Builders and precasting firms want to print walls, columns and formwork from concrete without moulds. They need a six-axis concrete printing arm. It stands among its work in a hall, lays beads on every side of itself and is moved between jobs by forklift. About 300 are needed a year.

The air carries cement dust, and the arm is splashed when the nozzle is rinsed. A pump feeds concrete through a DN25 hose whose end has an M33×2 stud to ISO 9974. The controller cabinet is supplied separately, with six 400 V drives, 24 V for brakes and logic, and a two-channel stop chain. One power cable and one signal cable join it to the arm. Other tools must fit too, so the tool face follows ISO 9409-1-160-11-M12. Safety follows ISO 10218-1.

If power fails, every joint must hold. Staff must be able to free each joint singly after a stop. If control fails at full speed and load, base, shoulder and elbow must be caught mechanically; parts may be renewed afterwards.

The maker is a machine builder with cutting, welding, machining, grinding and assembly shops. Foundries, forges, gear cutters, moulders, extruders, heat treaters and electronics firms are within reach.

| Target | Value |
|---|---|
| Payload, with nozzle and filled hose | 125 kg |
| Reach, base axis to upright nozzle | 3.5 m |
| Printing height at 3 m radius | floor to 2 m |
| Working range round the base | whole turn |
| Half turn, loaded, at full reach | 3 s at most |
| Return to a point | within 0.5 mm |
| Concrete pressure | 40 bar |
| Position kept without power | 1 year |
| Total mass | 3,800 kg at most |
| Floor area of the base | 2.5 × 2.5 m at most |
| Forks to be taken | 1,100 mm over both, 100 mm thick |
| Dust and splash | IP54 |

## Design

## What the payload asks of each joint

The payload weighs 125 × 9.81 = 1,226 N. Tools differ in length, so I put the wrist centre itself near 3.5 m. The shoulder lies 600 mm ahead of the base axis, the lower arm is 1,280 mm long, and the elbow-to-wrist line is √(1,592² + 200²) = 1,605 mm. That makes 3,485 mm, and the nozzle stands 367.5 mm further out.

At full stretch the payload puts 1,226 × 3.25 = 4.0 kN m on the shoulder. With the arm's own weight I estimate 13.3 kN m. This load decides the layout.

## Carrying the shoulder's load

| Choice | Taken | Rejected, and why |
|---|---|---|
| Shoulder position | 600 mm forward | Over the base axis, the links must span 3.48 m instead of 2.88 m; payload moment rises from 4.0 to 4.7 kN m, and own weight adds more |
| Balance | spring balancer | A counterweight 0.5 m behind the shoulder needs 8,800 / (9.81 × 0.5) = 1,790 kg, which breaks the mass limit; no balance needs 2.3 times the drive |
| Wrist drives | motors in the wrist | Motors behind the elbow need concentric shafts and bevel gears, which add play and fill the cable way |
| Forearm roll | flat spur train beside a hollow shaft | A bought hollow reducer still needs a gear pair from the offset motor |
| Base | welded plinth | Bolting the foot straight to the floor gives the forklift nothing to lift |

The balancer pulls an eye 150 mm behind the shoulder axis. Two packs of nested springs stand in series, at about 100 N/mm together and 43 kN drawn in. With the lower arm level, the stroke is 162 mm. The force is 43 + 16 = 59 kN at a lever of 148 mm, or 8.8 kN m. The drive keeps 4.5 kN m there and an estimated 5.2 at the worst angle.

At full stroke the outer spring carries 48.6 kN. Its stress is 8 × 48,600 × 278 / (π × 38³) = 630 MPa, so the springs are hot coiled, tempered and preset. The guide between the packs slides on the rod and keeps the long springs from buckling.

## Six drives from two motor sizes

Large motors give 28 N m and small ones 9.5 N m. Efficiency is taken as 0.8, or 0.91 for the spur train. Some ratings are held lower by reducer or teeth.

| Axis | Ratio | Rated N m | Speed °/s | Motor rpm |
|---|---|---|---|---|
| 1 base | 204 | 4,400 | 110 | 3,750 |
| 2 shoulder | 260 | 5,800 | 90 | 3,900 |
| 3 elbow | 220 | 4,900 | 90 | 3,300 |
| 4 roll | 110 | 960 | 150 | 2,760 |
| 5 tilt | 142.5 | 1,000 | 120 | 2,850 |
| 6 tool | 81 | 600 | 235 | 3,170 |

The motors run to 4,000 rpm. Payload at the nozzle puts 1,226 × 0.3675 = 451 N m on axis 5. The elbow is tighter: payload takes 2.4 kN m, and a wrist of about 140 kg takes 2.0 more. That leaves 0.5 kN m for the forearm.

Bought cycloidal reducers carry axes 1, 2, 3, 5 and 6 on their own main bearings. A roller bearing on the frame's far wall supports the lower arm's second cheek.

Axis 4 has three spur stages. Each countershaft runs in two eccentrics joined by a tie bar, so it stays parallel while its mesh is set from outside. The nozzle's tip lies up to √(367.5² + 310²) = 481 mm from this axis, so one minute of play moves it 0.00029 × 481 = 0.14 mm.

The forearm is weakest just behind its front bearing, 116 mm outside and 88 inside, with a section modulus of 102 cm³. Payload puts about 1.9 kN m there, or 19 MPa; own weight roughly doubles it.

## A whole turn, and still a stop

A fixed dog 80 mm across and a post 46 mm wide at that height would block 63 mm on each side of their meeting point. At 386 mm radius that loses 9° at each end. So the dog slides 77 mm either way in a slot. The post is mild steel and bends in a crash. Polyurethane blocks catch shoulder and elbow just beyond their own ranges. Post and blocks are renewed afterwards.

## Cables inside, concrete outside

The harness rises through an 85 mm sleeve in the base gear, crosses the shoulder through a hollow shaft, and enters the forearm from behind. Along axes 1 to 4 it twists, so it is made of loose fine-stranded cores in a sleeve. At the tilt joint the leads lie in a flat spiral that winds and unwinds. A side duct on the forearm stays empty with this nozzle.

The nozzle has a 25 mm bore and a 45 mm outside. If it blocks, 40 bar at the tip, where the chamfered wall is 2.4 mm, gives 4 × 13.1 / 2.4 = 22 MPa.

## Making 300 a year

| Pieces | Material | Process, and what it asks |
|---|---|---|
| Foot, frame, arms, wrist, balancer bodies | ductile iron | sand cast, with 3–4 mm stock on machined faces; main bores ground in line |
| Wrist and gear covers, board box | aluminium A356 | sand cast, joint faces milled |
| Plinth | steel S235 | cut plate, bed drilled and tapped, then welded |
| Nozzle and holder | steel S235 | turned or laser cut, welded |
| Gears | 16MnCr5 | hobbed, case-hardened, fits ground |
| Sleeves, eccentrics, motor shafts | C45 | turned, running seats ground |
| Pins, striker, stop dog, tool flange | 42CrMo4 | turned |
| Motor housings | aluminium 6063 | one extrusion for each size, bored |
| Motor flanges and shields | aluminium 6061 | turned |
| Motor and box lids | aluminium 5052 | laser cut |
| Piston rod | hardened shaft steel | sawn, hard-chromed |
| Springs | 51CrV4 | hot coiled, peened |
| Bushes | phosphor bronze | turned |
| Gaskets | NBR, foam | cut from sheet |

Iron suits the hollow links: the lower arm is a closed box with 14 mm walls, which would take many welds to fabricate. Reducers, bearings, brakes, resolvers, seals, buffers and connectors are bought.

## Building and servicing it

1. Build motors, balancer, upper arm and wrist on benches.
2. Join frame, base reducer and foot on a stand that leaves the foot open below.
3. Add the lower arm, shoulder reducer, cover and motor, then the balancer. Jack screws in its cap unload the eye while the pin goes in.
4. Add the upper arm, extender and wrist; draw in the harness and close the covers.
5. Set the foot on ground shims on the plinth, bolt it down, and fit the nozzle.

Ten-millimetre gauge holes mark the zero of the axes. The nozzle comes off with four screws.

## Check against the brief

- **Payload 125 kg:** to be tested; the elbow has the thinnest margin, and the forearm's own moment must first be worked out against the 0.5 kN m left. Top speed at full load is for short moves.
- **Reach 3.5 m:** met, 3.85 m with the wrist at shoulder height and 3.77 m with the nozzle at the floor.
- **Height at 3 m:** met, floor to 2.75 m.
- **Whole turn:** met, ±180°.
- **Half turn in 3 s:** to be tested. From an estimated 10.2 kJ at full speed, inertia is 5,530 kg m²; 12,000 N m peak then gives 2.5 s.
- **Return within 0.5 mm:** to be tested. At full reach one minute of play in the base moves the nozzle 0.00029 × 3,852 = 1.1 mm, so the play allowed there has to be settled first.
- **40 bar:** met by the nozzle's wall, 22 MPa where S235 yields at 235; hose joint to be tested.
- **Position kept:** met, 2.6 Ah / 0.15 mA = 17,300 h, about two years.
- **Mass:** met, 3,360 kg.
- **Floor area:** met, 2,200 × 2,250 mm.
- **Forks:** met; the tunnel is 125 mm high, with 1,290 mm between the anchor ears.
- **IP54:** to be tested.
- **Interfaces:** met; tool flange to ISO 9409-1-160-11-M12, M33×2 hose port, one power and one signal socket.
- **Holding and freeing:** holding is met by six spring-applied brakes: 42 × 260 = 10.9 kN m at the shoulder against 5.2, 42 × 220 = 9.2 at the elbow against 4.4 plus the forearm, and at least 12 × 81 = 0.97 at the wrist against the payload's 0.45. Freeing is met by six release buttons while the cabinet has power. The buttons need 24 V, which the cabinet can't give in a power cut, so a fused 24 V battery pack of 2 Ah must go with the arm; it isn't in the model yet. Its plug takes the signal cable's place at the foot and feeds the buttons alone, for 2 / 0.8 = 2.5 hours with one large brake held free, so that someone pinned by the arm can still be freed. The pack hangs on its charger by the cabinet and is tried every month. The instructions have the arm slung or propped first, since a freed shoulder or elbow can drop. With the forearm folded back the balancer can drive the shoulder up instead, so it must be tied down too.
- **Mechanical stops:** missed at the shoulder's forward end. At 125° the elbow's axis is 1,012 − 1,280 × sin 35° = 278 mm above the floor and its head has a radius of 222 mm, so it strikes the floor or the plinth long before the block beyond 160°. Before release, that block and its lug must move, and a cover screw make way, to catch the lower arm clear of floor and plinth in every direction, which may cost some of the 3.77 m at the floor. The angle, the frame's strength behind the moved lug and the balancer's shorter travel have still to be worked out together, and the model doesn't have the change. The other stops are to be tested; their crash energies are hand estimates for the moving masses alone. A drive still pushing at its 12 kN m peak can add about 1.35 kJ to the 1.4 kJ on the elbow's block, so post and blocks must be recalculated with it before release.
- **ISO 10218-1:** not shown; the risk assessment and the stop functions with the cabinet have to be worked out, then tested.

Two limits remain. An emergency stop can add 16.6 kN m of drive torque to the weight's moment, so the plinth needs its four M20 anchors. Until its forward block is moved, the shoulder can lean to 160°, but on this plinth the controller must stop it at 125°, and sooner above the plinth's corners. Forearm and nozzle have to reach the floor to print there, so only the controller keeps them from striking floor or plinth.

design.py (build123d, millimetres) builds the pieces and their assembly, and ends with product, the parts list, where each made piece names the folder of its shop programs. Its other words: bodies: what moves as one, the first standing still; joins: how the copies of a body hold; joints: a tree, each at 0 in the pose drawn; stops: copies that meet at the end of a range; loops: pins that close a linkage; couples: gears, screws, belts and cables; springs: their two ends; cables: drawn only; order: each copy with the way it comes from, and how far; show: about six seconds of the product at work; stands: false if it is held, hung or bolted down; mounted: what a wall, door or bench holds; yearly: how many are made in a year; spec: the ratings, loads, sizes and flows of such a product; drives: what moves each axis; tools: tool points with their payload; harnesses: wires and cables with their ends, holds and runs, cut to length. Part 1 of 6:

FILE: design.py
"""Six-axis shelf robot (125 kg, 3.5 m) on a welded plinth, with a nozzle for printing concrete.

Each link is drawn in its own frame: x forward, y to the robot's left, z up, with the lower arm upright and the forearm level.
"""
from collections import defaultdict, namedtuple
from dataclasses import dataclass, replace
from functools import cache
from math import acos, asin, atan, atan2, cos, degrees, hypot, pi, radians, sin, tan

from build123d import *


SHOULDER_X, SHOULDER_Z = 600, 630
LOWER_ARM, ELBOW_OFFSET, FOREARM, HAND = 1280, 200, 1592, 200
RANGES = [(-180, 180), (-40, 160), (-180, 70), (-300, 300), (-120, 120), (-360, 360)]
A1, A2, A3, A4 = -84, -2, 27, -12
A5 = -degrees(atan(tan(radians(A2 + A3)) / cos(radians(A4))))  # keeps the flange's axis level
A6 = -degrees(asin(sin(radians(A4)) * cos(radians(A2 + A3))))  # keeps the nozzle upright
POSE = [A1, A2, A3, A4, A5, A6]

# Shop sizes
STOCK, LONG_STOCK = 3, 4  # on cast faces that are machined, and on those of the lower arm
WHEEL_STOCK = 0.25  # what the mill leaves of it on those that are ground
SHIM_T = 1.8  # shims are ground to suit from sheet of 2
GASKET_T, GASKET_FREE = 2, 3  # soft closed-cell EPDM foam, which the board box's thin lid can squeeze between its screws
LEAD_IN = 0.6
WASHER_T = {4: 0.8, 6: 1.6, 8: 1.6, 12: 2.5, 24: 4}  # ISO 7089
RING_PLAY = 0.03  # of a bearing's outer ring in its H7 seat, filled with retaining compound; drawn off the ring
DRILL_POINT = 0.3
PITCH = {3: 0.5, 4: 0.7, 5: 0.8, 6: 1, 8: 1.25, 10: 1.5, 12: 1.75, 16: 2, 20: 2.5, 24: 3}
CLEARANCE = {3: 3.4, 4: 4.5, 5: 5.5, 6: 6.6, 8: 9, 10: 11, 12: 13.5, 16: 17.5, 20: 22, 24: 26}
COUNTERBORE = {5: 10, 10: 18}
CAP_HEADS = {3: (5.5, 2.5), 4: (7, 3), 5: (8.5, 4), 6: (10, 5), 8: (13, 6), 10: (16, 8), 12: (18, 10), 16: (24, 14), 20: (30, 17), 24: (36, 19)}  # ISO 4762: head, key
SUNK_HEAD, SUNK_KEYS = 2.24, {4: 2.5, 5: 3, 6: 4, 8: 5, 10: 6, 12: 8}  # ISO 10642
CLAMPING_HOLE = 9  # castings are screwed to the machine table through these
SYNC_D = 10  # with an axis at zero, its two calibration holes take one gauge

WAYS = {"+x": Vector(1, 0, 0), "-x": Vector(-1, 0, 0), "+y": Vector(0, 1, 0), "-y": Vector(0, -1, 0), "+z": Vector(0, 0, 1), "-z": Vector(0, 0, -1)}
PLANES = {"x": Plane.YZ, "y": Plane.XZ, "z": Plane.XY}
CUT = Mode.SUBTRACT


def on(way, x=0, y=0, z=0):
    """A place whose z axis points that way."""
    return Plane((x, y, z), x_dir=(0, 1, 0) if way[1] == "x" else (1, 0, 0), z_dir=WAYS[way]).location


def spot(place, *point):
    return (place * Pos(*point)).position


def heading(place, *way):
    return spot(place, *way) - place.position


def polar(r, angle, u=0, v=0):
    return u + r * cos(radians(angle)), v + r * sin(radians(angle))


def sliding(d):
    """The diameter of a pilot for a bore of d."""
    return round(d - 0.012 * d ** 0.5, 2)


def located(d):
    """The diameter of an h6 pilot that centres a gear, a bearing or a resolver in an H7 bore of d."""
    return round(d - 0.01 - 0.0012 * d ** 0.5, 2)


def pressed(d):
    """The diameter of a shank that is pressed into a bore of d."""
    return round(1.0015 * d + 0.012, 2)


def journal(d):
    """The diameter that carries a bearing with a bore of d."""
    return round(d + max(0.01, 0.0003 * d), 2)


def circle_of(count, d, first=0):
    return [polar(d / 2, first + 360 * k / count) for k in range(count)]


def mirrored(half):
    """The corners of one side, and those of the other side in return."""
    return [*half, *[(u, -v, *r) for u, v, *r in reversed(half) if v]]


def stepped(*steps):
    """Profile corners from steps of (diameter, from, to)."""
    return [(d / 2, z) for d, *ends in steps for z in ends]


@dataclass(frozen=True)
class Drilled:
    """A drilled hole; it may be reamed to d, tapped or countersunk."""
    at: Location  # its mouth; the hole goes toward -z
    d: float
    depth: float
    tap: float = 0
    tap_depth: float = 0
    pitch: float = 0
    reamed: bool = False
    sink: float = 0


def tapped(at, d, depth, pitch=0):
    pitch = pitch or PITCH[d]
    return Drilled(at, round(d - pitch + 0.01, 1), depth + 2.5 * pitch, d, depth, pitch)


def reamed(at, d, depth):
    return Drilled(at, d, depth, reamed=True, sink=d + 2 * LEAD_IN)


def seen_from(place, holes):
    """The holes in the coordinates of a piece that stands at that place."""
    return [replace(h, at=place.inverse() * h.at) for h in holes]


@dataclass(frozen=True)
class Screws:
    """A pattern of screws. at: the joint face, z toward the heads; grip: what lies under the heads."""
    at: Location
    points: list
    d: int
    grip: float
    length: int
    kind: str = "Screw"

    @property
    def places(self):
        return [self.at * Pos(u, v, self.grip) for u, v in self.points]

    @property
    def clear(self):
        return [Drilled(at, CLEARANCE[self.d], self.grip + 0.5, sink=round(SUNK_HEAD * self.d, 2) * (self.kind == "Sunk screw")) for at in self.places]

    @property
    def tapped(self):
        return [tapped(self.at * Pos(u, v), self.d, self.length - self.grip + 2 * PITCH[self.d]) for u, v in self.points]


@dataclass(frozen=True)
class Dowels:
    """Dowel pins across a joint face, half of each on either side."""
    at: Location
    points: list
    d: int
    length: int
    coiled: int = 0  # so many are coiled spring pins, which take up the scatter of the holes' distance

    @property
    def places(self):
        return [self.at * Pos(u, v, -self.length / 2) for u, v in self.points]

    @property
    def below(self):
        return [reamed(self.at * Pos(u, v), self.d, self.length / 2 + 2) for u, v in self.points]

    @property
    def above(self):
        return [reamed(self.at * Pos(u, v) * Rot(180, 0, 0), self.d, self.length / 2 + 2) for u, v in self.points]


@dataclass(frozen=True)
class Seat:
    """A machined face or bore of a casting: all that lies within depth above the level is cut away, inside a circle d or a box."""
    way: str
    level: float
    d: float = 0
    at: tuple = (0, 0)
    depth: float = STOCK + 1
    box: tuple = ()  # from, to, from, to, corner radius
    mouth: float = None  # a bore that fits has a lead-in at this level


CLIP_WALL, CLIP_WIDTH, CLIP_TAB = 3, 18, 12


@dataclass(frozen=True)
class Clip:
    """A cushioned cable clip on a face: the bundle runs along x of its place."""
    at: Location
    d: int

    @property
    def screw(self):
        return Screws(self.at, [(0, self.d / 2 + CLIP_TAB)], 6, CLIP_WALL, 10)

    @property
    def middle(self):
        return self.at * Pos(0, 0, self.d / 2 + CLIP_WALL)


def earthing(at):
    """An earth screw on a face that is kept free of paint; its lead leaves along x of the place."""
    return Screws(at, [(0, 0)], 6, WASHER_T[6], 8)


Gear = namedtuple("Gear", "module teeth backlash", defaults=[0.1])
Angle = namedtuple("Angle", "base leg width t")  # a folded bracket, outside sizes


def tip(gear):
    return gear.module * (gear.teeth + 2)


def centres(a, b):
    return a.module * (a.teeth + b.teeth) / 2


# Plinth: a welded box with a fork tunnel, in the floor's frame under axis 1
PLINTH_X, PLINTH_Y, PLINTH_H, PLINTH_MIDDLE = 2200, 2250, 380, (-65, 75)
TUNNEL_W, TUNNEL_H = 1430, 125
BED_W, BED_T, PLINTH_T, RIB_X = 950, 30, 8, 340  # plates inside
ANCHOR_D, ANCHOR_X, EAR = 22, 830, (120, 70, 12)  # ears for M20 floor anchors, within a spanner's reach of the tunnel's mouths
INSIDE_X, SOLE_W = PLINTH_X - 2 * PLINTH_T, (PLINTH_Y - TUNNEL_W) / 2 - 2 * PLINTH_T

# Foot
FOOT_FRONT, FOOT_REAR, FOOT_HALF, FOOT_CORNER, FOOT_WALL = 390, -685, 395, 245, 20
DECK_Z, PAD_Z, NECK_Z, NECK_FLANGE_Z, NECK_R, NECK_BORE = 88, 72, 215, 180, 197, 130
NECK = [(0, 0), (400, 0), (400, DECK_Z), (240, 135), (238, 168), (222, 176), (NECK_R, 178), (NECK_R, NECK_Z + STOCK), (0, NECK_Z + STOCK)]
NECK_ROOM = [(0, -10), (370, -10), (370, 68), (215, 118), (180, 160), (180, NECK_FLANGE_Z - STOCK), (0, NECK_FLANGE_Z - STOCK)]
HOOD_FRONT, HOOD_Z, HOOD_REAR, HOOD_BLEND, BULKHEAD_X = -400, 205, -748, 12, -650
HOOD = [(HOOD_FRONT, -STOCK), (HOOD_FRONT - 8, HOOD_Z - 8, 14), (HOOD_REAR, HOOD_Z + 8, 22), (FOOT_REAR, -STOCK)]
BAY_X, BAY_HALF, BAY_Z = -372, 150, HOOD_Z - 14  # the raised bay on the hood's front
HOOD_CHEEK = [(-296, 20), (-316, HOOD_Z, 30), (-520, HOOD_Z - 4), (-520, 20)]
GAUGE_STEP_Z = 104
FRONT_PAD = [(125, 420), (135, 300, 25), (275, 175, 25), (420, 205), (420, 420)]
REAR_PAD = [(-294, 420), (-294, 280, 20), (-150, 280, 25), (-130, 420)]
FOOT_BOLTS = Screws(on("+z"), mirrored([(300, 225), (172, 338), (-178, 345), (-255, 325)]), 24, PAD_Z + WASHER_T[24], 110, "Bolt")
FOOT_DOWELS = Dowels(on("+z"), mirrored([(235, 288)]), 20, 40)
FOOT_CLAMPING = [Drilled(on("+z", x, y, DECK_Z + 30), CLAMPING_HOLE, 75) for x, y in ((-345, 250), (-345, -250), (352, 0))]  # they drain the deck too
PANEL = on("-x", BULKHEAD_X, 0, 95)  # connector plate
PANEL_W, PANEL_H, PANEL_T, PANEL_GASKET_T, PANEL_GASKET_FREE = 400, 150, 8, 3.2, 4
PANEL_SCREWS = Screws(PANEL, mirrored([(-186, 62), (0, 62), (186, 62)]), 6, PANEL_T + PANEL_GASKET_T, 20)
POWER_SOCKET_U, POWER_SOCKET, SIGNAL_SOCKET_U, EARTH_U = -30, (111, 34, 16), 80, -135  # the power socket's housing is size 24 B
SOCKET_SCREWS = Screws(on("+z", POWER_SOCKET_U, 0, PANEL_T), mirrored([(-65, 16), (65, 16)]), 4, 4, 10)
SIGNAL_SOCKET_AT = on("+z", SIGNAL_SOCKET_U, 0, PANEL_T)
DRAIN_1_ANGLE, DRAIN_1_R, DRAIN_1_Z, OIL_WAY = 150, 76, 197, 11  # reducer 1 drains through its carrier and the neck
DRAIN_1, DRAIN_1_PORT = Rot(0, 0, DRAIN_1_ANGLE) * on("+x", NECK_R, 0, DRAIN_1_Z), on("+z", *polar(DRAIN_1_R, DRAIN_1_ANGLE), NECK_Z)
# The stop post of axis 1 is one piece of mild steel, tapered so that it bends along its length; it is renewed after a crash. It yields at 80 kN, and takes
# the 10.2 kJ of the loaded arm at full speed in 92 mm, at 135 kN and 17% strain; the screw behind it then carries 230 kN of the 340 that it bears.
STOP_POST = on("+z", -30, 385, 50)
POST_SOLE, POST_BLADE, STOP_POST_H, STOP_POST_T = (224, 55), (74, 42), 340, 60  # the sole's length and height; the blade's width at root and tip
STOP_SCREWS = Screws(STOP_POST, circle_of(2, 172), 24, POST_SOLE[1], 90)

Reducer = namedtuple("Reducer", "carrier body flange flange_from flange_to length pilot")
INPUT_RIB, CARRIER_PILOT_H = 8, 7
REDUCER_1, REDUCER_1_AT = Reducer(366, 470, 536, 85, 120, 160, NECK_BORE), on("+z", z=NECK_Z)
HUB_Y, CUP_PAD_Y, EAR_Y, OUTPUT_6_X = -125, -225, -90, 176
REDUCER_2, REDUCER_2_AT = Reducer(280, 353, 410, 125, 155, 165, 60), on("+y", y=HUB_Y)
REDUCER_3, REDUCER_3_AT = Reducer(225, 284, 326, 85, 110, 138, 50), on("+y", y=CUP_PAD_Y)
REDUCER_5, REDUCER_5_AT = Reducer(116, 150, 186, 30, 48, 72, 30), on("-y", y=EAR_Y)
REDUCER_6, REDUCER_6_AT = Reducer(110, 150, 184, 18, 36, 72, 0), on("-x", OUTPUT_6_X)
CARRIER_1_SCREWS = Screws(on("-z", z=NECK_Z), circle_of(12, 284, 15), 20, NECK_Z - NECK_FLANGE_Z, 65)
CASE_1_Z, CASE_3_Y, CASE_5_Y, CASE_6_X = NECK_Z + REDUCER_1.flange_to, CUP_PAD_Y + REDUCER_3.flange_to, EAR_Y - REDUCER_5.flange_from, OUTPUT_6_X - REDUCER_6.flange_to
CASE_1_SCREWS = Screws(on("-z", z=CASE_1_Z), circle_of(16, 504, 6), 16, 35, 60)
CASE_2_SCREWS = Screws(on("+y", SHOULDER_X, 0, SHOULDER_Z), circle_of(16, 382), 16, 30, 60)
CARRIER_2_SCREWS = Screws(REDUCER_2_AT, circle_of(9, 210, 7), 20, 145, 180)
CUP_BACK_Y = -258
CASE_3_SCREWS = Screws(on("-y", y=CASE_3_Y), circle_of(16, 306, 11.25), 12, 25, 45)
CARRIER_3_SCREWS = Screws(on("-y", y=CUP_PAD_Y), circle_of(9, 176, 90), 16, CUP_PAD_Y - CUP_BACK_Y, 60)
CASE_5_SCREWS = Screws(on("-y", y=CASE_5_Y), circle_of(10, 168, 18), 8, 18, 30)
CARRIER_5_POINTS, CARRIER_6_POINTS = circle_of(10, 88), circle_of(10, 80)  # eight screws and two dowels
CARRIER_5_SCREWS = Screws(REDUCER_5_AT, CARRIER_5_POINTS[1:5] + CARRIER_5_POINTS[6:], 12, 58, 75)
CARRIER_5_DOWELS = Dowels(REDUCER_5_AT, CARRIER_5_POINTS[::5], 8, 16, coiled=2)
CASE_6_SCREWS = Screws(on("+x", CASE_6_X), circle_of(8, 167, 22.5), 8, 18, 35)
CARRIER_6_SCREWS = Screws(on("+x", OUTPUT_6_X), CARRIER_6_POINTS[1:5] + CARRIER_6_POINTS[6:], 10, 5.5, 25)  # their heads lie under the floor of the tool flange's recess
CARRIER_6_DOWELS = Dowels(CARRIER_6_SCREWS.at, CARRIER_6_POINTS[::5], 8, 16, coiled=2)


@dataclass(frozen=True)
class Motor:
    """A servo motor; z = 0 is its mounting face and the body lies toward +z. Inside sizes"""
    size: str
    width: int
    notch: int
    flange: int
    housing: int
    lid: int
    spigot: int
    spigot_length: int
    circle: int
    screw: int
    tie: int
    tie_at: tuple
    stator: int
    rotor: int
    stack_length: int
    rotor_seat: int
    stub: int
    stub_length: int
    shank: int
    pin: int
    seal: tuple
    front_bearing: str
    rear_bearing: str
    wave_washer: tuple
    shield_z: int
    brake: int
    brake_length: int
    brake_seat: int

    @property
    def rear(self):
        return self.flange + self.housing

    @property
    def stack(self):
        start = self.flange + 25
        return start, start + self.stack_length

    @property
    def brake_z(self):
        return self.shield_z + BEARINGS[self.rear_bearing].width + 4

    @property
    def resolver_z(self):
        return self.brake_z + self.brake_length

    @property
    def wire_way(self):
        return self.stator / 2 - 6

    @property
    def sockets(self):
        return {use: on("+x", self.width / 2, y, self.shield_z - 16) for use, y in SOCKETS_Y.items()}

    @property
    def lead_holes(self):
        return {use: polar(self.wire_way, degrees(asin(y / self.wire_way))) for use, y in SOCKETS_Y.items()}

    @property
    def shield_bore(self):
        return BEARINGS[self.rear_bearing].outside - 6

    @property
    def shield_floor(self):
        return self.shield_z + BEARINGS[self.rear_bearing].width + WAVE_ROOM

    @property
    def cross_pin(self):
        return on("+y", 0, self.stub / 2, 10 - self.stub_length)

    @property
    def ties(self):
        u, v = self.tie_at
        return [(u, v), (u, -v), (-u, -v), (-u, v)]

    @property
    def flange_screws(self):
        return Screws(on("-z", z=self.flange), self.ties, self.tie, self.flange, self.flange + 2 * self.tie, "Sunk screw")

    @property
    def lid_screws(self):
        return Screws(on("+z", z=self.rear), self.ties, 5, self.lid, 16, "Sunk screw")

    @property
    def brake_screws(self):
        return Screws(on("+z", z=self.brake_z), circle_of(3, self.brake - 12, 60), 5, self.brake_length, self.brake_length + 8)

    @property
    def resolver_screws(self):
        return Screws(on("+z", z=self.resolver_z), circle_of(2, 46, 90), 3, 3, 8)

    @property
    def earth_screw(self):
        return Screws(on("+z", 0, self.wire_way, self.brake_z), [(0, 0)], 4, 0, 8)

    def mounting(self, at):
        return Screws(at, circle_of(4, self.circle, 45), self.screw, self.flange, 5 * round((self.flange + 1.5 * self.screw) / 5))


Bearing = namedtuple("Bearing", "bore outside width kind grams set_back", defaults=[0])  # set_back: of each face of a narrower outer ring
BEARINGS = {
    "6203": Bearing(17, 40, 12, "sealed ball", 65), "6205": Bearing(25, 52, 15, "sealed ball", 130), "6206": Bearing(30, 62, 16, "sealed ball", 200),
    "6208": Bearing(40, 80, 18, "sealed ball", 370), "6012": Bearing(60, 95, 18, "sealed ball", 420), "3204": Bearing(20, 47, 20.6, "double-row ball", 160),
    "NJ204": Bearing(20, 47, 14, "cylindrical roller", 110), "NJ1020": Bearing(100, 150, 24, "cylindrical roller", 1450),
    "32922": Bearing(110, 150, 25, "taper roller", 1250), "32928": Bearing(140, 190, 32, "taper roller", 2550), "22210": Bearing(50, 90, 28, "sealed spherical roller", 700),
    "GE50": Bearing(50, 75, 35, "sealed, PTFE-lined spherical plain", 550, 3.5)}  # ISO 12240-1
SEPARABLE, ROLLER_PLAY = {"NJ204": (26.5, 29.7, 2.5)}, 0.04  # the inner ring's raceway, its rib and the rib's width (DIN 5412)
# A motor's front bearing locates its shaft. The rear one slides in its shield as the aluminium housing grows, and a wave washer preloads both
WaveWasher = namedtuple("WaveWasher", "outside bore t waves newtons")
WAVE_ROOM, WAVE_SQUEEZE = 1.4, 0.3
LARGE = Motor("Large", width=190, notch=42, flange=24, housing=245, lid=6, spigot=130, spigot_length=10, circle=215, screw=12, tie=8, tie_at=(83, 36),
              stator=165, rotor=110, stack_length=75, rotor_seat=48, stub=38, stub_length=36, shank=22, pin=8, seal=(38, 55, 8), front_bearing="6208", rear_bearing="6206",
              wave_washer=WaveWasher(61, 51, 0.6, 4, 220), shield_z=176, brake=118, brake_length=42, brake_seat=28)
SMALL = Motor("Small", width=130, notch=28, flange=18, housing=237, lid=5, spigot=80, spigot_length=9, circle=145, screw=8, tie=6, tie_at=(56, 26),
              stator=100, rotor=58, stack_length=73, rotor_seat=32, stub=24, stub_length=28, shank=14, pin=5, seal=(24, 40, 7), front_bearing="6205", rear_bearing="6203",
              wave_washer=WaveWasher(39, 33, 0.5, 3, 100), shield_z=168, brake=76, brake_length=32, brake_seat=16)
FRONT_BEARING_Z, WINDING, AIR_GAP, SHANK_LENGTH, CORD, GROOVE_W, GROOVE_DEPTH = 3, 16, 0.8, 26, 3, 4, 2.4
SHIELD_TIGHT, SHANK_PILOT = 0.12, 4
RESOLVER_D, RESOLVER_ROTOR, RESOLVER_BORE, RESOLVER_H, RESOLVER_PILOT = 37, 20, 12, 20, 40  # size 15
PILOT_H = 2.5  # the brake is centred in the shield, and the resolver in the brake
SOCKETS_Y = {"power": 17, "signal": -17}
SOCKET_HOLE, SOCKET_FLANGE, SOCKET_D, SOCKET_H, SOCKET_TAIL, SOCKET_PINS = 20, 32, 24, 16, 10, 12  # M23 flange sockets, and their circle of pins
SOCKET_FLANGE_SCREWS = Screws(on("+z"), mirrored([(-12, 12), (12, 12)]), 3, 3, 8)
ANGLED_H, ANGLED_REACH, FEEDTHROUGH_H = 26, 20, 14
STRAIGHT_MOUTH, ANGLED_MOUTH, FEEDTHROUGH_MOUTH = on("+z", z=SOCKET_H), on("+x", ANGLED_REACH, 0, ANGLED_H), on("+x", SOCKET_D / 2, 0, FEEDTHROUGH_H / 2)
MOTOR_SOCKETS = {1: ("Straight {} socket", 0, STRAIGHT_MOUTH), 2: ("Angled {} socket", -90, ANGLED_MOUTH), 3: ("Angled {} socket", -90, ANGLED_MOUTH),
                 4: ("Angled {} socket", 90, ANGLED_MOUTH), 5: ("Feedthrough", 90, FEEDTHROUGH_MOUTH), 6: ("Feedthrough", -90, FEEDTHROUGH_MOUTH)}

# Frame
PLATE_Z = (395, 428)
FRAME_PLATE = [(456, -56), (456, 240, 30), (215, 322, 30), (-268, 322, 25), (-272, 200, 60), (-328, 60, 100), (-328, -130, 100), (-290, -250), (-290, -524, 10),
               (330, -500), (330, -56)]
SKIRT_D, SKIRT_Z, FLUTES, FLUTE_W, FLUTE_D = 594, 299, 24, 42, 630
RING_D, RING_Y, WALL_Y, FAR_WALL_Y, LOBE_D, LOBE_Y = 566, -56, -28, (-485, -455), 200, (-488, -432)
POST_X, POST_TOP, POST_W, FRAME_TOP = (-290, -245), 862, 75, 914
NEAR_WALL = [(POST_X[0], PLATE_Z[0]), (470, PLATE_Z[0], 150), (560, 352), (560, 890), (345, 786, 350), (POST_X[0], 757)]
WALL_CHORD = [(POST_X[0], 715), (340, 742), (400, 812), (345, 786, 200), (POST_X[0], 757)]
FAR_WALL = [(POST_X[0], PLATE_Z[0]), (345, PLATE_Z[0], 60), (640, 540), (610, 728), (POST_X[0], 757)]  # its middle
CABLE_ARCH, CABLE_BRIDGE = (-135, 135, PLATE_Z[1], 680, 30), (-140, 140, 462, 492)
PINION_1, WHEEL_1 = Gear(3, 23), Gear(3, 127)
MOTOR_1_ANGLE, MOTOR_1_Z, WHEEL_1_Z, WHEEL_1_W, GEAR_ROOF_Z = 85, 462, 385, 24, 412
MOTOR_1_XY = polar(centres(PINION_1, WHEEL_1), MOTOR_1_ANGLE)
MOTOR_1_AT = on("+z", *MOTOR_1_XY, MOTOR_1_Z) * Rot(0, 0, -90)
WHEEL_1_BORE, SLEEVE_D = 114, 100
WHEEL_1_SCREWS = Screws(on("+z", z=WHEEL_1_Z), circle_of(6, 140), 10, 12, 30)
SLEEVE_Z, SLEEVE_BORE, SLEEVE_GROOVE = NECK_Z - CARRIER_PILOT_H, 85, 14  # the sleeve is sealed and centred in the carrier of reducer 1
SLEEVE_SCREWS = Screws(on("-z", z=SLEEVE_Z), circle_of(6, 115), 5, 6, 16)
# The stop dog gives way in its slot, so that axis 1 makes a whole turn. The slot and the raised lands under and over it are milled, left bare and greased
DOG_AT, DOG_D, DOG_H, DOG_SHANK, DOG_TRAVEL, DOG_PLAY = (30, -386), 80, 36, 50, 77, 0.6
DOG_LANDS_Z = (PLATE_Z[0] - 2, PLATE_Z[1] + 2)
DOG_SCREW = Screws(on("+z", z=DOG_LANDS_Z[1]), [(0, 0)], 24, 20, 50)
EQUIPMENT_BOSS = on("+y", -195, 322, 420)
SYNC_1, SYNC_2 = (340, 40), (-95, 78)
COVER_D, COVER_Y, COVER_BOSS_Y, MOTOR_2_Y = 486, 100, 57, 90
SHOULDER = Pos(SHOULDER_X, 0, SHOULDER_Z)
SHOULDER_COVER = [(0, COVER_Y), (190, COVER_Y), (COVER_D / 2, 70), (COVER_D / 2 + 2, -STOCK), (209, -STOCK), (209, 68), (182, 84), (140, 84), (130, COVER_BOSS_Y), (0, COVER_BOSS_Y)]
SHOULDER_COVER_SCREWS = Screws(on("-y"), [polar(227, a) for a in (20, 182, 210, 238, 290, 335)], 10, -RING_Y, 80, "Sunk screw")  # the striker passes over them
SHOULDER_COVER_DOWELS = Dowels(on("+y"), circle_of(2, 454, 90), 10, 30, coiled=1)
MOTOR_2_AT = on("+y", y=MOTOR_2_Y) * Rot(0, 0, 180)
SUPPORT_BEARING_Y, SUPPORT_SEAL = LOBE_Y[0] + 4, (100, 130, 12)  # DIN 3760
SUPPORT_SHOULDER_Y = SUPPORT_BEARING_Y + BEARINGS["NJ1020"].width
SUPPORT_SEAL_Y = SUPPORT_SHOULDER_Y + SUPPORT_SEAL[2] + 2
SUPPORT_CAP_SCREWS = Screws(on("-y", SHOULDER_X, LOBE_Y[0], SHOULDER_Z), circle_of(4, 172, 45), 6, 12, 25)
FRAME_CLAMPING = [Drilled(on("+z", x, y, PLATE_Z[1]), CLAMPING_HOLE, 35) for x, y in ((-243, 297), (-243, 262), (400, 100), (280, -400), (-220, -400))]
FRAME_WALL_CLAMPING = [Drilled(on("+y", x, 0, z), CLAMPING_HOLE, 60) for x, z in ((845, 875), (720, 396), (480, 864))]
FRAME_WALL_CLAMPING += [Drilled(on("-y", x, FAR_WALL_Y[0], z), CLAMPING_HOLE, 32) for x, z in ((90, 520), (90, 640), (-90, 640), (480, 540))]
PLUG_THREAD, PLUG_PITCH, PLUG_LENGTH = 16, 1.5, 10
FILLER_1, LEVEL_1 = on("+z", -130, 120, PLATE_Z[1]), on("-x", -328, -35, 409)
COVER_PLUGS, DRAIN_2 = [on("+y", -150, COVER_Y, z) for z in (70, -60)], on("-z", 0, 45, -COVER_D / 2 - 1)

# Balancer; its z axis points from the trunnions to the rod eye
BALANCER_Y, TRUNNION = -262, (-335, 746)
CRANK = polar(150, 173)  # the eye's pin on the lower arm
BARREL_D, BARREL_WALL, BARREL_FRONT, BARREL_JOINT, BARREL_REAR, COLLAR_D, COLLAR_T = 360, 13, 560, -190, -640, 418, 28
SPRING_SEATS, PISTON_T, PISTON_D, SPRING_STEP, CAP_END_T = (-566, 530), 36, 320, 10, 22
SPRING_GUIDE_T, SPRING_GUIDE_HUB = 20, (96, 100)
Spring = namedtuple("Spring", "wire outer coils free hand step")
OUTER_SPRING, INNER_SPRING = Spring(38, 316, 7, 750, "right", 0), Spring(26, 216, 10, 735, "left", SPRING_STEP)  # 630 and 650 MPa at full stroke
SPRINGS = {"Outer spring": OUTER_SPRING, "Inner spring": INNER_SPRING}
SPRING_SPIGOTS = [(spring.outer - 2 * spring.wire - 3, spring.step, spring.step + SPRING_STEP) for spring in SPRINGS.values()]  # on every seat: diameter, from, to
ROD_D, ROD_END, EYE_NECK, EYE_D, EYE_T, STUD = 55, 690, 102, 130, 50, (30, 2, 70)
EYE_IN_POSE = spot(SHOULDER * Rot(0, A2, 0), CRANK[0], 0, CRANK[1])
STROKE_IN_POSE = hypot(EYE_IN_POSE.X - TRUNNION[0], EYE_IN_POSE.Z - TRUNNION[1]) - ROD_END - EYE_NECK
PACK_LENGTH = (SPRING_SEATS[1] - SPRING_SEATS[0] - SPRING_GUIDE_T - STROKE_IN_POSE) / 2
SPRING_GUIDE_Z = SPRING_SEATS[1] - PACK_LENGTH - SPRING_GUIDE_T / 2
PACKS = [(SPRING_SEATS[1] - PACK_LENGTH, "spring guide", "balancer"), (SPRING_SEATS[0] + STROKE_IN_POSE, "rod", "spring guide")]  # rear seat; the bodies behind and ahead
# The hard-chromed rod runs through a wiper and two grooved bushes 230 apart (6 kN, 2.2 MPa); a nipple fills the room between them with grease
GUIDE_D, GUIDE_Z, GREASE_ROOM_D, BUSH_D, BUSH_LENGTH, FRONT_BUSH_Z = 100, (350, 640), 60, 65, 50, 580
BUSH_GROOVES, BUSH_GROOVE_DEPTH, WIPER_H, WIPER_LIP = (13, 33), 1, 7, 3
NIPPLE_THREAD, GUIDE_FLANGE_D = (8, 1, 6), 165
NIPPLE_AT = Rot(0, 0, -22) * on("-x", -GUIDE_FLANGE_D / 2, 0, BARREL_FRONT + 9)
# The trunnions rock under a pull that never lets grease in, so they turn in sealed bearings that need none: 36 kN each, 25 MPa on the liner
PIN_D, TRUNNION_BEARING, TRUNNION_BOSS, TRUNNION_BOSS_D, BRACKET_T, BRACKET_GAP = 50, BEARINGS["GE50"], 209, 84, 50, 3
TRUNNION_D, TRUNNION_END = journal(TRUNNION_BEARING.bore), TRUNNION_BOSS + TRUNNION_BEARING.width
# The spring room is shut but for a sintered filter at its lowest point, through which it breathes and drains
BARREL_PLUGS, BREATHER = [on("+z", *at, BARREL_FRONT - 2) for at in circle_of(2, 216)], on("+x", BARREL_D / 2, 0, SPRING_SEATS[1] - 9)
LIFTING_BOSS = on("-x", -192, 0, 310)
EYE_SHOULDER = (EYE_T - BEARINGS["22210"].width) / 2
EYE_CAP_SCREWS = Screws(on("+z", z=EYE_T), circle_of(4, 110, 45), 5, 4, 16, "Sunk screw")
BARREL_SCREWS = Screws(on("-z", z=BARREL_JOINT), circle_of(8, 388, 22.5), 12, COLLAR_T, 50)
JACK_PLUGS = [on("-z", x, 0, BARREL_REAR) for x in (-50, 50)]  # two jack screws in their place unload the eye, to fit or change the balancer
GUIDE_SCREWS = Screws(on("+z", z=BARREL_FRONT), circle_of(4, 136, 45), 10, 18, 35)
PISTON_SCREWS = Screws(on("-z", z=SPRING_SEATS[0]), circle_of(4, 31, 45), 12, PISTON_T, 60)
BRACKET_Y = TRUNNION_BOSS + BRACKET_GAP + BRACKET_T / 2
BRACKET_SCREWS = Screws(on("-x", POST_X[0] - TRUNNION[0]), [(0, 90), (0, -90)], 20, 32, 65)
BRACKETS = [Pos(TRUNNION[0], BALANCER_Y, TRUNNION[1]) * Rot(turn, 0, 0) * Pos(0, BRACKET_Y, 0) for turn in (0, 180)]

# Lower arm
ARM_NEAR_Y, ARM_WALL, ARM_EDGE, HEAD_D, CUP_D, CUP_FLOOR_Y, HEAD_FAR_Y = -140, 14, 14, 444, 416, -230, -315
ARM_FRONT = [(160, 0), (160, 250, 2000), (153, 600, 3000), (160, 1030, 500), (HEAD_D / 2 - 4, LOWER_ARM - 30)]
ARM_REAR = [(-HEAD_D / 2 + 4, LOWER_ARM - 30), (-246, 1115, 40), (-170, 800, 1200), (-146, 520, 1500), (-106, 250, 600), (-125, 0)]
SLOT_Y, SLOT_TOP, CHEEK_Y, BOSS_Y = (-330, -181), 165, -365, -400
ARM_FAR = [(CHEEK_Y, 0), (CHEEK_Y, 240, 500), (-300, 540, 700), (HEAD_FAR_Y + 3, LOWER_ARM - 30)]
ARM_WINDOW = [(118, 1150), (100, 990, 70), (-45, 996, 90), (-116, 1050, 8), (-70, 1110), (-70, 1150)]
FAR_CHEEK = [(160, SLOT_TOP + 10), (160, SLOT_TOP - 10), (55, -100, 85), (-215, -45, 55), (-205, 70, 55), (-112, SLOT_TOP - 10), (-112, SLOT_TOP + 10)]
DRESS_BOSSES, DRESS_Y = [(89, 681), (-75, 662), (67, 527), (-97, 508)], -120
EYE_BOSS_GAP, SHAFT_BORE, SHAFT_PILOT = 64, 54, 62
SUPPORT_SCREWS = Screws(on("-y", y=BOSS_Y), circle_of(6, 80), 10, 97, 110)
EYE_PIN_AT, EYE_PIN_LENGTH = on("-y", CRANK[0], CHEEK_Y, CRANK[1]), 205
EYE_PIN_SCREWS = Screws(EYE_PIN_AT, circle_of(2, 70, 90), 8, 10, 25)
ARM_SLANT = 30  # on its angle plate
ARM_CLAMPING = {  # in its hub and its cup
    side * ARM_SLANT: [Drilled(Pos(*at) * Rot(-90 - side * ARM_SLANT, 0, 0) * Pos(0, 0, 4), CLAMPING_HOLE, 72)
                       for at in (*[(x, HUB_Y - 3, z) for x, z in hub], *[(x, CUP_FLOOR_Y, LOWER_ARM - 40 * side) for x in (-140, 140)])]
    for side, hub in ((1, ((172, -50), (158, -85), (140, -120))), (-1, ((-160, -40), (-90, -130), (90, -130))))}
HEAD_LID_D, HEAD_OPENING, GROMMET_HOLE = 340, 296, 70
HEAD_LID_SCREWS = Screws(on("-y", 0, HEAD_FAR_Y, LOWER_ARM), circle_of(6, 320), 6, 3, 12)

# End stops of axes 2 and 3: a striker crushes a block of hard polyurethane (modulus 100 MPa) against a cast lug; it is renewed after a crash. The shoulder's block
# takes 4.7 kJ, the loaded arm and its rotor at full speed, in 34 mm (43%) and 8 degrees, before the arm can reach the balancer. Its 275 kN put 175 MPa on lug and
# striker; only the rotor's share, 11 kN m, goes through the reducer's teeth. The elbow's block takes 1.4 kJ at 46%
Buffer = namedtuple("Buffer", "inner outer width height lug pitch")  # its radii, its width along the axis, its height with the steel angle, its lug's thickness and its screws' pitch
BUFFER_2, BUFFER_3 = Buffer(184, 284, 64, 85, 60, 50), Buffer(165, 203, 80, 50, 48, 16)
BUFFER_ANGLE_T, OVERRUN_2, OVERRUN_3 = 5, 0.7, 2
STRIKER_D, STRIKER_FLATS, STRIKER_SEAT, STRIKER_H, STRIKER_R, NOSE_ANGLE = 56, 36, 85, 108, 185, -22.5
STRIKER_XZ = polar(STRIKER_R, NOSE_ANGLE)
STRIKER_AT = on("-y", STRIKER_XZ[0], CASE_3_Y, STRIKER_XZ[1])


def buffer_screws(size):
    return Screws(on("+z"), mirrored([(-14, size.pitch / 2)]), 6, BUFFER_ANGLE_T, 16, "Sunk screw")


def buffer_lead(size):
    """The angle between the middles of a buffer and of the striker that meets it."""
    return degrees(asin((size.height + STRIKER_D) / (size.inner + size.outer)))


@dataclass(frozen=True)
class Stop:
    """A buffer on a lug whose end, at y, faces that way; the striker meets it at that angle about the axis, coming anticlockwise (sense 1) or clockwise (-1)."""
    axis: tuple
    y: int
    way: str
    size: Buffer
    angle: float
    sense: int

    @property
    def turn(self):
        return Rot(0, 0, self.angle + self.sense * buffer_lead(self.size))

    @property
    def at(self):
        edge = Pos((self.size.inner + self.size.outer) / 2, self.sense * self.size.height / 2) * Rot(0, 0, -90 * self.sense)
        return on("-y", self.axis[0], self.y, self.axis[1]) * self.turn * edge * Rot(180 * (self.way == "+y"), 0, 0)

    @property
    def holes(self):
        return seen_from(self.at.inverse(), buffer_screws(self.size).tapped)

    def lug(self, within):
        block = rect(self.size.inner, within, *sorted(self.sense * (self.size.height / 2 + t) for t in (0, self.size.lug)), 3)
        return Pos(*self.axis) * self.turn * (block & discs(within))


AXIS_2, AXIS_3 = (SHOULDER_X, SHOULDER_Z), (0, LOWER_ARM)
STOPS_2 = [Stop(AXIS_2, -119, "-y", BUFFER_2, 90 - end + sense * OVERRUN_2, sense) for end, sense in zip(RANGES[1], (1, -1))]
STOPS_3 = [Stop(AXIS_3, -150, "+y", BUFFER_3, NOSE_ANGLE - end + sense * OVERRUN_3, sense) for end, sense in zip(RANGES[2], (1, -1))]

# Arm housing and the spur train of axis 4
AXIS_4 = (0, ELBOW_OFFSET)
MOUTH_X, GEARBOX_X, GEAR_FLOOR_X, GEAR_JOINT_X, GEAR_COVER_X, MOTOR_3_Y = 150, -220, -245, -320, -348, -28
HOUSING_BARREL = [(0, GEARBOX_X - 5), (124, GEARBOX_X - 5), (124, -50), (134, 0), (134, 110), (130, MOUTH_X + STOCK), (0, MOUTH_X + STOCK)]
ELBOW_D, ELBOW_NOSE = 350, [(120, 70), (180, 70), (180, 10), (217, -3, 8), (233, -53, 15), (188, -126, 12), (110, -130)]
GEARBOX = [(y, z + ELBOW_OFFSET, r) for y, z, r in ((-135, 105, 110), (10, 185, 90), (174, 180, 60), (362, 75, 70), (362, -128, 45), (-135, -138, 130))]
PINION_4, FAST_WHEEL = Gear(1.5, 18, 0.05), Gear(1.5, 90, 0.05)
FAST_PINION, SLOW_WHEEL, SLOW_PINION, WHEEL_4 = (Gear(module, teeth, 0.01) for module, teeth in ((2, 17), (2, 84), (3, 17), (3, 76)))  # as set: one minute of arc at the forearm
SLOW_ANGLE, FAST_ANGLE, MOTOR_4_ANGLE = 25, -21, -48
SLOW_AT = polar(centres(SLOW_PINION, WHEEL_4), SLOW_ANGLE, *AXIS_4)
FAST_AT = polar(centres(FAST_PINION, SLOW_WHEEL), FAST_ANGLE, *SLOW_AT)
MOTOR_4_YZ = polar(centres(PINION_4, FAST_WHEEL), MOTOR_4_ANGLE, *FAST_AT)
MOTOR_4_X = GEARBOX_X + 2
# Each countershaft runs in an eccentric ring in the housing and an eccentric cap that passes through the cover. A tie bar through the hollow shaft keys the two
# together, so the shaft stays parallel. With the cover on and before motor 4 goes in, the slow shaft's cap and then the fast shaft's are turned from outside
# with a pin spanner, until the forearm runs just free through the mesh's tightest place, and clamped. The slots allow 0.14 either way
ECCENTRIC_D, ECCENTRICITY, ECCENTRIC_SWING = 60, 0.2, 45
ECCENTRIC_RING_X, ECCENTRIC_RING_LENGTH, ECCENTRIC_CAP_LENGTH, ECCENTRIC_FLANGE_D, ECCENTRIC_CIRCLE, ECCENTRIC_GROOVE = -248, 19, 30, 92, 76, 20
COUNTERSHAFT_PLAY = 0.4  # end room behind each ring, so that the cap never clamps the rollers against their ribs
ECCENTRIC_SCREWS = Screws(on("+z", z=ECCENTRIC_CAP_LENGTH), circle_of(3, ECCENTRIC_CIRCLE), 6, 8, 25)
TIE_BAR_D, TIE_BAR_FLAT, TIE_BAR_KEYED, COUNTERSHAFT_BORE = 8, 5.5, 4, 10  # one flat, so that ring and cap can't be half a turn apart
GEAR_SHAFTS = [("fast", FAST_AT, FAST_ANGLE + 90), ("slow", SLOW_AT, SLOW_ANGLE + 90)]  # with the way in which its rings are thickest
ECCENTRICS_AT = [polar(ECCENTRICITY, way, *at) for _, at, way in GEAR_SHAFTS]
FRONT_ECCENTRICS = [on("+x", ECCENTRIC_RING_X, *at) * Rot(0, 0, way) for at, (_, _, way) in zip(ECCENTRICS_AT, GEAR_SHAFTS)]
REAR_ECCENTRICS = [Pos(GEAR_JOINT_X - ECCENTRIC_RING_X, 0, 0) * at * Rot(180, 0, 0) for at in FRONT_ECCENTRICS]
MOTOR_3_AT, MOTOR_4_AT = on("+y", y=MOTOR_3_Y) * Rot(0, 0, 180), on("+x", MOTOR_4_X, *MOTOR_4_YZ) * Rot(0, 0, 180)
WHEEL_4_X, FAST_WHEEL_X, SLOW_WHEEL_X = (-285, -250), (-273, -251), (-315, -289)
FAST_SEAT, SLOW_SEAT, KEY_W, KEY_H, KEY_LENGTH, KEY_DEPTH = 25, 30, 8, 7, 18, 4  # DIN 6885
GEAR_COVER_POINTS = [(y, z + ELBOW_OFFSET) for y, z in ((-92, 103), (25, 166), (170, 163), (325, 72), (340, -104), (200, -114), (85, -117))]
GEAR_COVER_SCREWS = Screws(on("-x", GEAR_JOINT_X), [(y, -z) for y, z in GEAR_COVER_POINTS], 10, GEAR_JOINT_X - GEAR_COVER_X, 45)
GEAR_COVER_DOWELS = Dowels(on("+x", GEAR_JOINT_X), [(100, ELBOW_OFFSET + 167), (347, ELBOW_OFFSET - 10)], 8, 24, coiled=1)
GEARBOX_PLUGS = [on("+x", GEARBOX_X, y, ELBOW_OFFSET + z) for y, z in ((160, -85), (180, -35))]
ELBOW_PLUGS = [on("-x", -ELBOW_D / 2, -71), on("-z", 0, -71, -ELBOW_D / 2)]  # level and drain of axis 3
FILLER = Pos(-265, 255, ELBOW_OFFSET + 158) * Rot(-29, 0, 0)
DRAIN_4, GEARBOX_RIB = on("-z", -262, 272, ELBOW_OFFSET - 152), [(105, 70), (125, 46, 10), (225, 46, 10), (262, 74)]
SEAL_RING_T = 20
SEAL_RING_SCREWS = Screws(on("+x", MOUTH_X, *AXIS_4), circle_of(4, 230), 6, SEAL_RING_T, 30)
TOP_PADS_X, TOP_PADS_Y, TOP_PADS_Z = (32, -178), (-38, 66), ELBOW_OFFSET + 138
RATING_PAD_Y = 139
ELBOW_BOSSES = [(118, -112), (66, -120)]
NOSE_POCKETS = [(205, -30), (146, -113)]
ELBOW_CLAMPING = [Drilled(on("+y", x, 0, z), CLAMPING_HOLE, 20) for x, z in NOSE_POCKETS]
SLEEVE_4_D, SLEEVE_4_BORE, SLEEVE_4_END = 65, 53, -338
REAR_GROMMET, REAR_GROMMET_HOLE, REAR_GROMMET_WALL = on("-x", -358, *AXIS_4), 60, 6
SYNC_4_LUG, MOUTH_TAB = on("+y", 136, 142, ELBOW_OFFSET), [(-108, ELBOW_OFFSET + 104, 4), (-108, ELBOW_OFFSET + 62), (-64, ELBOW_OFFSET + 104)]

# Forearm, along x from the elbow
TUBE_D, FLANGE_D, TUBE_PILOT, SPINDLE_END, COLLAR_X, WRIST_X = 170, 236, 150, -252, (590, 622, 672), (1062, 1090)
TUBE_ROOM = [(28, SPINDLE_END - 5), (28, -200), (44, -170), (44, 100), (56, 165), (72, 230), (72, COLLAR_X[1] + 5)]

WHEEL_4_RECESS = 110.05  # with its shim, the wheel preloads the taper bearings by 0.05
WHEEL_4_FLOOR = SPINDLE_END - SHIM_T
WHEEL_4_SCREWS = Screws(on("-x", SPINDLE_END), circle_of(8, 86), 12, SPINDLE_END - WHEEL_4_X[0], 55)
FLANGE_POINTS = [polar(102, a) for a in range(30, 360, 30) if a != 180]
COLLAR_SCREWS = Screws(on("-x", COLLAR_X[1]), FLANGE_POINTS, 12, COLLAR_X[1] - COLLAR_X[0], 55)
WRIST_SCREWS = Screws(on("-x", WRIST_X[1]), FLANGE_POINTS, 12, WRIST_X[1] - WRIST_X[0], 45)
COLLAR_DOWEL, WRIST_DOWEL = (Dowels(on("+x", x), [polar(102, 180)], 10, 30) for x in (COLLAR_X[1], WRIST_X[1]))
DUCT_X, DUCT_W, DUCT_Y, DUCT_RIB_Y, DUCT_H, DUCT_T, DUCT_NOTCH = (550, 1108), 56, 122, 106, 28, 2, (91, 135, -34, 34)
DUCT_WALL, DUCT_CORE_W = 13, 28  # the duct's cast start is cored out from the tube's bore
DUCT_CORE = [(232, 60), (232, DUCT_RIB_Y - DUCT_WALL, 8), (495, DUCT_RIB_Y - DUCT_WALL, 20), (535, DUCT_Y - DUCT_WALL, 5), (535, 60)]
DUCT_SCREWS = Screws(on("+y", y=DUCT_Y - DUCT_T), [(730, 0), (1020, 0)], 6, DUCT_T, 12, "Button screw")
DRESS_HOLES = [[tapped(Rot(angle, 0, 0) * on("+y", x, FLANGE_D / 2), 6, 8) for angle in angles]  # for hose clips, on tube shaft, extender and wrist
               for x, angles in ((608, (80, 45, -21)), (642, (80,)), (1098, (80, -21)))]

# Wrist, about its centre
WRIST_REAR, ROOT_X, FORK_HALF, LEFT_Y, RIGHT_Y, GEAR_PLATE_T, WRIST_HALF = WRIST_X[1] - FOREARM, -225, 102, 130, -138, 12, 118
LEFT_CHEEK = mirrored([(158, 58, 55), (50, 106, 160), (-220, 120), (-358, 110, 90), (-425, 62, 90), (-478, 32, 12)])
RIGHT_CHEEK = mirrored([(122, 122, 120), (-272, 120, 40), (-318, 88, 30), (-418, 86, 25)])
CHEEK_RELIEF = [(-80, 0), (-80, -FORK_HALF), (-105, -FORK_HALF - 4), (ROOT_X, -FORK_HALF - 4, 16), (ROOT_X, 0)]
LEFT_COVER = [(LEFT_Y + 10, LEFT_CHEEK),
              (166, mirrored([(126, 46, 43), (42, 86, 130), (-216, 96), (-340, 88, 80), (-400, 52, 70), (-440, 26, 12)])),
              (186, mirrored([(78, 28, 26), (22, 54, 80), (-210, 58), (-296, 54, 50), (-330, 34, 40), (-350, 16, 10)]))]
RIGHT_DOME = mirrored([(102, 102, 100), (-262, 100, 40), (-310, 68, 30), (-385, 62, 40)])
COVER_WALL, RIGHT_COVER_Y, RIGHT_LIP = 6, -210, 8
# The left cover's screws stand on its rim and draw it down metal to metal. Its gasket lies in a groove that passes inside them: 20% squeeze, 1.3 kN a screw
LEFT_COVER_SCREWS = Screws(on("+y", y=LEFT_Y), mirrored([(100, 72), (-85, 106), (-275, 109), (-446, 42)]), 5, 10, 20)
LEFT_RIM_W, LEFT_BOSS_D, WRIST_GROOVE_W, WRIST_GROOVE_DEPTH, WRIST_GASKET = 12, 28, 6, 3.2, 4
GEAR_PLATE_AT = on("-y", y=RIGHT_Y)
GEAR_PLATE_SCREWS = Screws(GEAR_PLATE_AT, mirrored([(78, 76), (-130, 92), (-280, 82), (-375, 77)]), 6, GEAR_PLATE_T, 25, "Sunk screw")
GEAR_PLATE_DOWELS = Dowels(GEAR_PLATE_AT, mirrored([(-180, 88)]), 8, 16, coiled=1)
RIGHT_COVER_SCREWS = Screws(on("-y", y=RIGHT_Y - GEAR_PLATE_T), mirrored([(112, 0), (-20, 112), (-240, 111), (-395, 66)]), 6, RIGHT_LIP, 16)
PINION_5, IDLER, WHEEL_5 = Gear(2, 24), Gear(2, 58), Gear(2, 60)
IDLERS_X = (-centres(IDLER, WHEEL_5), -centres(IDLER, WHEEL_5) - centres(IDLER, IDLER))
MOTOR_5_X, TRAIN_5_Y, INPUT_5_D = IDLERS_X[1] - centres(PINION_5, IDLER), (-192, -169), 25
MOTOR_5_AT, MOTOR_6_X = on("+y", MOTOR_5_X, RIGHT_Y) * Rot(0, 0, 180), 78
MOTOR_6_AT = on("-x", MOTOR_6_X)
IDLER_SHANK, IDLER_FLANGE_D, END_WASHER = 16, 56, (28, 3)
IDLER_SCREWS = Screws(on("-z", z=RIGHT_Y - GEAR_PLATE_T), circle_of(3, 42, 180), 6, 8, 16)  # each idler's pin is centred by its shank and screwed down by its flange
TILT_D, LEFT_EAR_Y, TILT_PIN_BORE, TILT_PILOT = 198, (86, 99), 26, 34
TILT_BEARING_Y = LEFT_Y - BEARINGS["6012"].width
TILT_PIN_SCREWS = Screws(on("+y", y=LEFT_EAR_Y[1]), circle_of(4, 47, 45), 6, 35, 45)
DAMPER = (80, 76, 28)
DAMPER_PLACES = [on("+x", ROOT_X) * Rot(0, 0, turn) * Pos(0, 62) for turn in (0, 180)]
DAMPER_SCREWS = [Screws(at, [(-24, -24), (24, -24)], 8, 10, 20) for at in DAMPER_PLACES]
WRIST_CLAMPING = [Drilled(on(way, -454, y, z), SYNC_D, 40) for way, y in (("+y", LEFT_Y), ("-y", RIGHT_Y)) for z in (-13, 13)]
SYNC_5 = on("+y", 70, LEFT_Y, 25)
WRIST_PLUGS, BLANKING_LENGTH = [SYNC_5, *[h.at * Pos(0, 0, -19) for h in WRIST_CLAMPING[2:]]], 8
TILT_PLUGS = [on(way, 94, 0, side * TILT_D / 2) for way, side in (("+z", 1), ("-z", -1))]  # filler and drain of axis 6
COUPLERS = {(axis, use): on("+y", -190, LEFT_Y, side * z) for axis, side in ((5, -1), (6, 1)) for use, z in (("power", 72), ("signal", 24))}  # the plug pairs of the wrist's motors
COUPLER, COUPLER_SCREWS = (30, 22, 14), Screws(on("+z"), [(0, 16), (0, -16)], 4, 3, 10)
LEAD_COVER, LEAD_COVER_Y, LEAD_COVER_WALL = (-94, 22, -35, 35), (SMALL.width / 2, 84), 3.5  # over the leads of motor 6, from their feedthroughs to the tilt pin
LEAD_COVER_SCREWS = Screws(on("+y", y=LEAD_COVER_Y[0]), mirrored([((MOTOR_6_AT * SMALL.sockets["power"]).position.X + v, SOCKETS_Y["power"] + u) for u, v in SOCKET_FLANGE_SCREWS.points if u > 0]),
                           3, LEAD_COVER_Y[1] - LEAD_COVER_Y[0], 25)

# Tool flange (ISO 9409-1-160-11-M12) and nozzle
TOOL_D, TOOL_RECESS, TOOL_RECESS_DEPTH, TOOL_CIRCLE, ADAPTER_T, ADAPTER_SPIGOT = 200, 100, 8, 160, 12, 6
TOOL_SCREWS = Screws(on("+x", HAND), circle_of(12, TOOL_CIRCLE, 90)[1:], 12, ADAPTER_T, 30, "Sunk screw")
TOOL_DOWEL = Dowels(on("+x", HAND), [polar(TOOL_CIRCLE / 2, 90)], 12, 20)
STEM_D, STEM_END, STEM_PILOT, CLAMP_PLATE, NOZZLE_X = 35, 325, 25, (50, 160, 10), 367.5
NOZZLE_D, NOZZLE_BORE, NOZZLE_Z = 45, 25, (-310, 285)
FERRULE_H, HOSE_THREAD = 60, (33, 2, 18)  # the hose's swaged end, and its stud to ISO 9974
SADDLE_SCREWS = Screws(on("-x", STEM_END + CLAMP_PLATE[2]), mirrored([(-14, 62), (14, 62)]), 8, CLAMP_PLATE[2], 20, "Sunk screw")
COLUMN_AT, COLUMN_LOBES, BEAD = (-2392, -104), 8, 25
COLUMN = [(0, 545, 390), (200, 375, 285), (450, 245, 200), (850, 200, 168), (1280, 218, 190), (1482, 206, 196)]  # height, radius over and between the flutes

BOX_X, BOX_Y, BOX_Z, BOX_WALL, LID_T = (222, 452), (148, 222), (PLATE_Z[1], 765), 6, 3
BOX_EARS, BOX_EAR_D = [(BOX_X[0] - 4, 603), (BOX_X[1] + 8, 505)], 28
BOX_SCREWS = Screws(on("+z", z=PLATE_Z[1]), [(275, 198), (400, 198)], 8, BOX_WALL, 20)
BOX_CORNERS = [(x, z) for x in (BOX_X[0] + 9, BOX_X[1] - 9) for z in (BOX_Z[0] + 9, BOX_Z[1] - 9)]
BOX_LID_SCREWS = Screws(on("+y", y=BOX_Y[1]), [(x, -z) for x, z in BOX_CORNERS + BOX_EARS], 4, LID_T + GASKET_T, 12, "Sunk screw")
BOARD_T, MEASURING_BOARD, BRAKE_BOARD = 1.6, (170, 100), (44, 190)
MEASURING_BOARD_AT = on("+y", 350, 164, 699) * Rot(0, 0, 180)
BRAKE_BOARD_AT = on("-x", 242, 186, 640) * Rot(0, 0, 180)
MEASURING_BOARD_SCREWS = Screws(MEASURING_BOARD_AT, [(-80, 45), (80, 45), (-80, -24), (80, -24), (0, -24)], 3, BOARD_T, 8)
BRAKE_BOARD_SCREWS = Screws(BRAKE_BOARD_AT * Pos(0, 0, BOARD_T) * Rot(0, 180, 0), [(-16, 84), (13, 42), (-16, -5), (13, -54), (-16, -68)], 3, BOARD_T, 8)
MOTOR_PORTS, LINK_PORT, PEG_Y, PEG_SPAN = [24 * k - 70 for k in range(6)], 70.5, -45.7, 10.7  # Micro-Fit headers, by their locating pegs
BUTTONS, BUTTON_HOLE = [(0, 79 - 24 * k) for k in range(6)], 14
BOX_GROMMET, BOX_GROMMET_HOLE = on("-x", BOX_X[0], 182, 468), 40
BATTERY, BATTERY_AT = (36, 70, 20), on("+y", 418, BOX_Y[0] + BOX_WALL + 4, 510)
BATTERY_SCREWS = Screws(BATTERY_AT, [(0, 41), (0, -41)], 3, 2, 8)

# Cable clips and their brackets
ELBOW_BRACKET, ELBOW_BRACKET_AT = Angle(72, 190, 44, 6), Plane((180, -92, 88), x_dir=(0, 0, 1), z_dir=(1, 0, 0)).location
ELBOW_BRACKET_SCREWS = Screws(ELBOW_BRACKET_AT, [(-58, 0), (-34, 0)], 8, ELBOW_BRACKET.t, 16)
WRIST_BRACKET, WRIST_BRACKET_AT = (30, 184, 6), on("+y", -335, LEFT_Y)  # a bridge over the opening under the left cover
WRIST_BRACKET_SCREWS = Screws(WRIST_BRACKET_AT, mirrored([(0, 81)]), 6, WRIST_BRACKET[2], 16)
CLIPS = {
    "foot": Clip(on("-z", -440, 0, 72), 17),
    "riser": Clip(on("+y", 0, -18, 477) * Rot(0, 0, -90), 17),
    "wall": Clip(on("+y", 185, 0, 590), 11),
    "floor": Clip(on("+z", -130, -300, PLATE_Z[1]) * Rot(0, 0, -90), 17),
    "shoulder": Clip(on("-y", 120, FAR_WALL_Y[0], 560), 17),
    "cheek": Clip(on("+y", 0, SLOT_Y[0], 125) * Rot(0, 0, -90), 17),
    "head": Clip(on("+y", 0, -292, 1040) * Rot(0, 0, -90), 17),
    "elbow": Clip(on("-z", 350, -92, 82) * Rot(0, 0, 90), 17),
    "barrel": Clip(on("+y", 128, 116, 112), 17),
    "gearbox": Clip(on("-z", -280, 80, 58), 11),
    "wrist": Clip(WRIST_BRACKET_AT * Pos(0, 0, WRIST_BRACKET[2]), 11),
    "loop": Clip(on("+y", -55, LEFT_Y, 68) * Rot(0, 0, 180), 8),
    "tilt pin": Clip(TILT_PIN_SCREWS.at * Pos(0, -40.5, TILT_PIN_SCREWS.grip), 8),
    "box": Clip(on("+y", 345, 166, 540) * Rot(0, 0, 90), 17)}
EARTHS = {
    "panel": earthing(on("-z", EARTH_U, 15)),
    "panel to arm": earthing(on("-z", EARTH_U, -15)),
    "panel to foot": earthing(on("+z", EARTH_U, -35, PANEL_T) * Rot(0, 0, 180)),
    "foot": earthing(on("-x", BULKHEAD_X, -250, 130)),
    "foot to plinth": earthing(on("+y", -450, FOOT_HALF, 70) * Rot(0, 0, 90)),
    "plinth": earthing(on("+z", -450, 480, -SHIM_T) * Rot(0, 0, -90)),
    "frame": earthing(on("+y", -80, CLIPS["riser"].at.position.Y, 480) * Rot(0, 0, -90)),
    "lower arm": earthing(on("+y", 70, SLOT_Y[0], 120) * Rot(0, 0, -90))}


# Sketches and features

def outline(corners):
    """A polygon; a corner's third number rounds it."""
    area = sum(a[0] * b[1] - b[0] * a[1] for a, b in zip(corners, [*corners[1:], corners[0]]))
    with BuildSketch() as sketch:
        Polygon(*[c[:2] for c in (corners if area > 0 else corners[::-1])], align=None)
        for u, v, *radius in corners:
            if radius:
                fillet(sketch.vertices().sort_by_distance((u, v, 0))[0], radius[0])
    return sketch.sketch


def inset(corners, by):
    """The corners of the same outline drawn that much further in."""
    sense = 1 if sum(a[0] * b[1] - b[0] * a[1] for a, b in zip(corners, [*corners[1:], corners[0]])) > 0 else -1
    moved = []
    for before, (u, v, *radius), after in zip([corners[-1], *corners], corners, [*corners[1:], corners[0]]):
        a, b = (Vector(u, v) - Vector(*before[:2])).normalized(), (Vector(*after[:2]) - Vector(u, v)).normalized()
        shift = Vector(-a.Y - b.Y, a.X + b.X) * (sense * by / (1 + a.dot(b)))
        moved.append((u + shift.X, v + shift.Y, *[max(r - by if a.cross(b).Z * sense > 0 else r + by, 3) for r in radius]))
    return moved


def rect(u0, u1, v0, v1, radius=0):
    return outline([(u, v, *[radius] * bool(radius)) for u, v in ((u0, v0), (u1, v0), (u1, v1), (u0, v1))])


def oblong(width, height, radius=0, at=(0, 0)):
    return rect(at[0] - width / 2, at[0] + width / 2, at[1] - height / 2, at[1] + height / 2, radius)
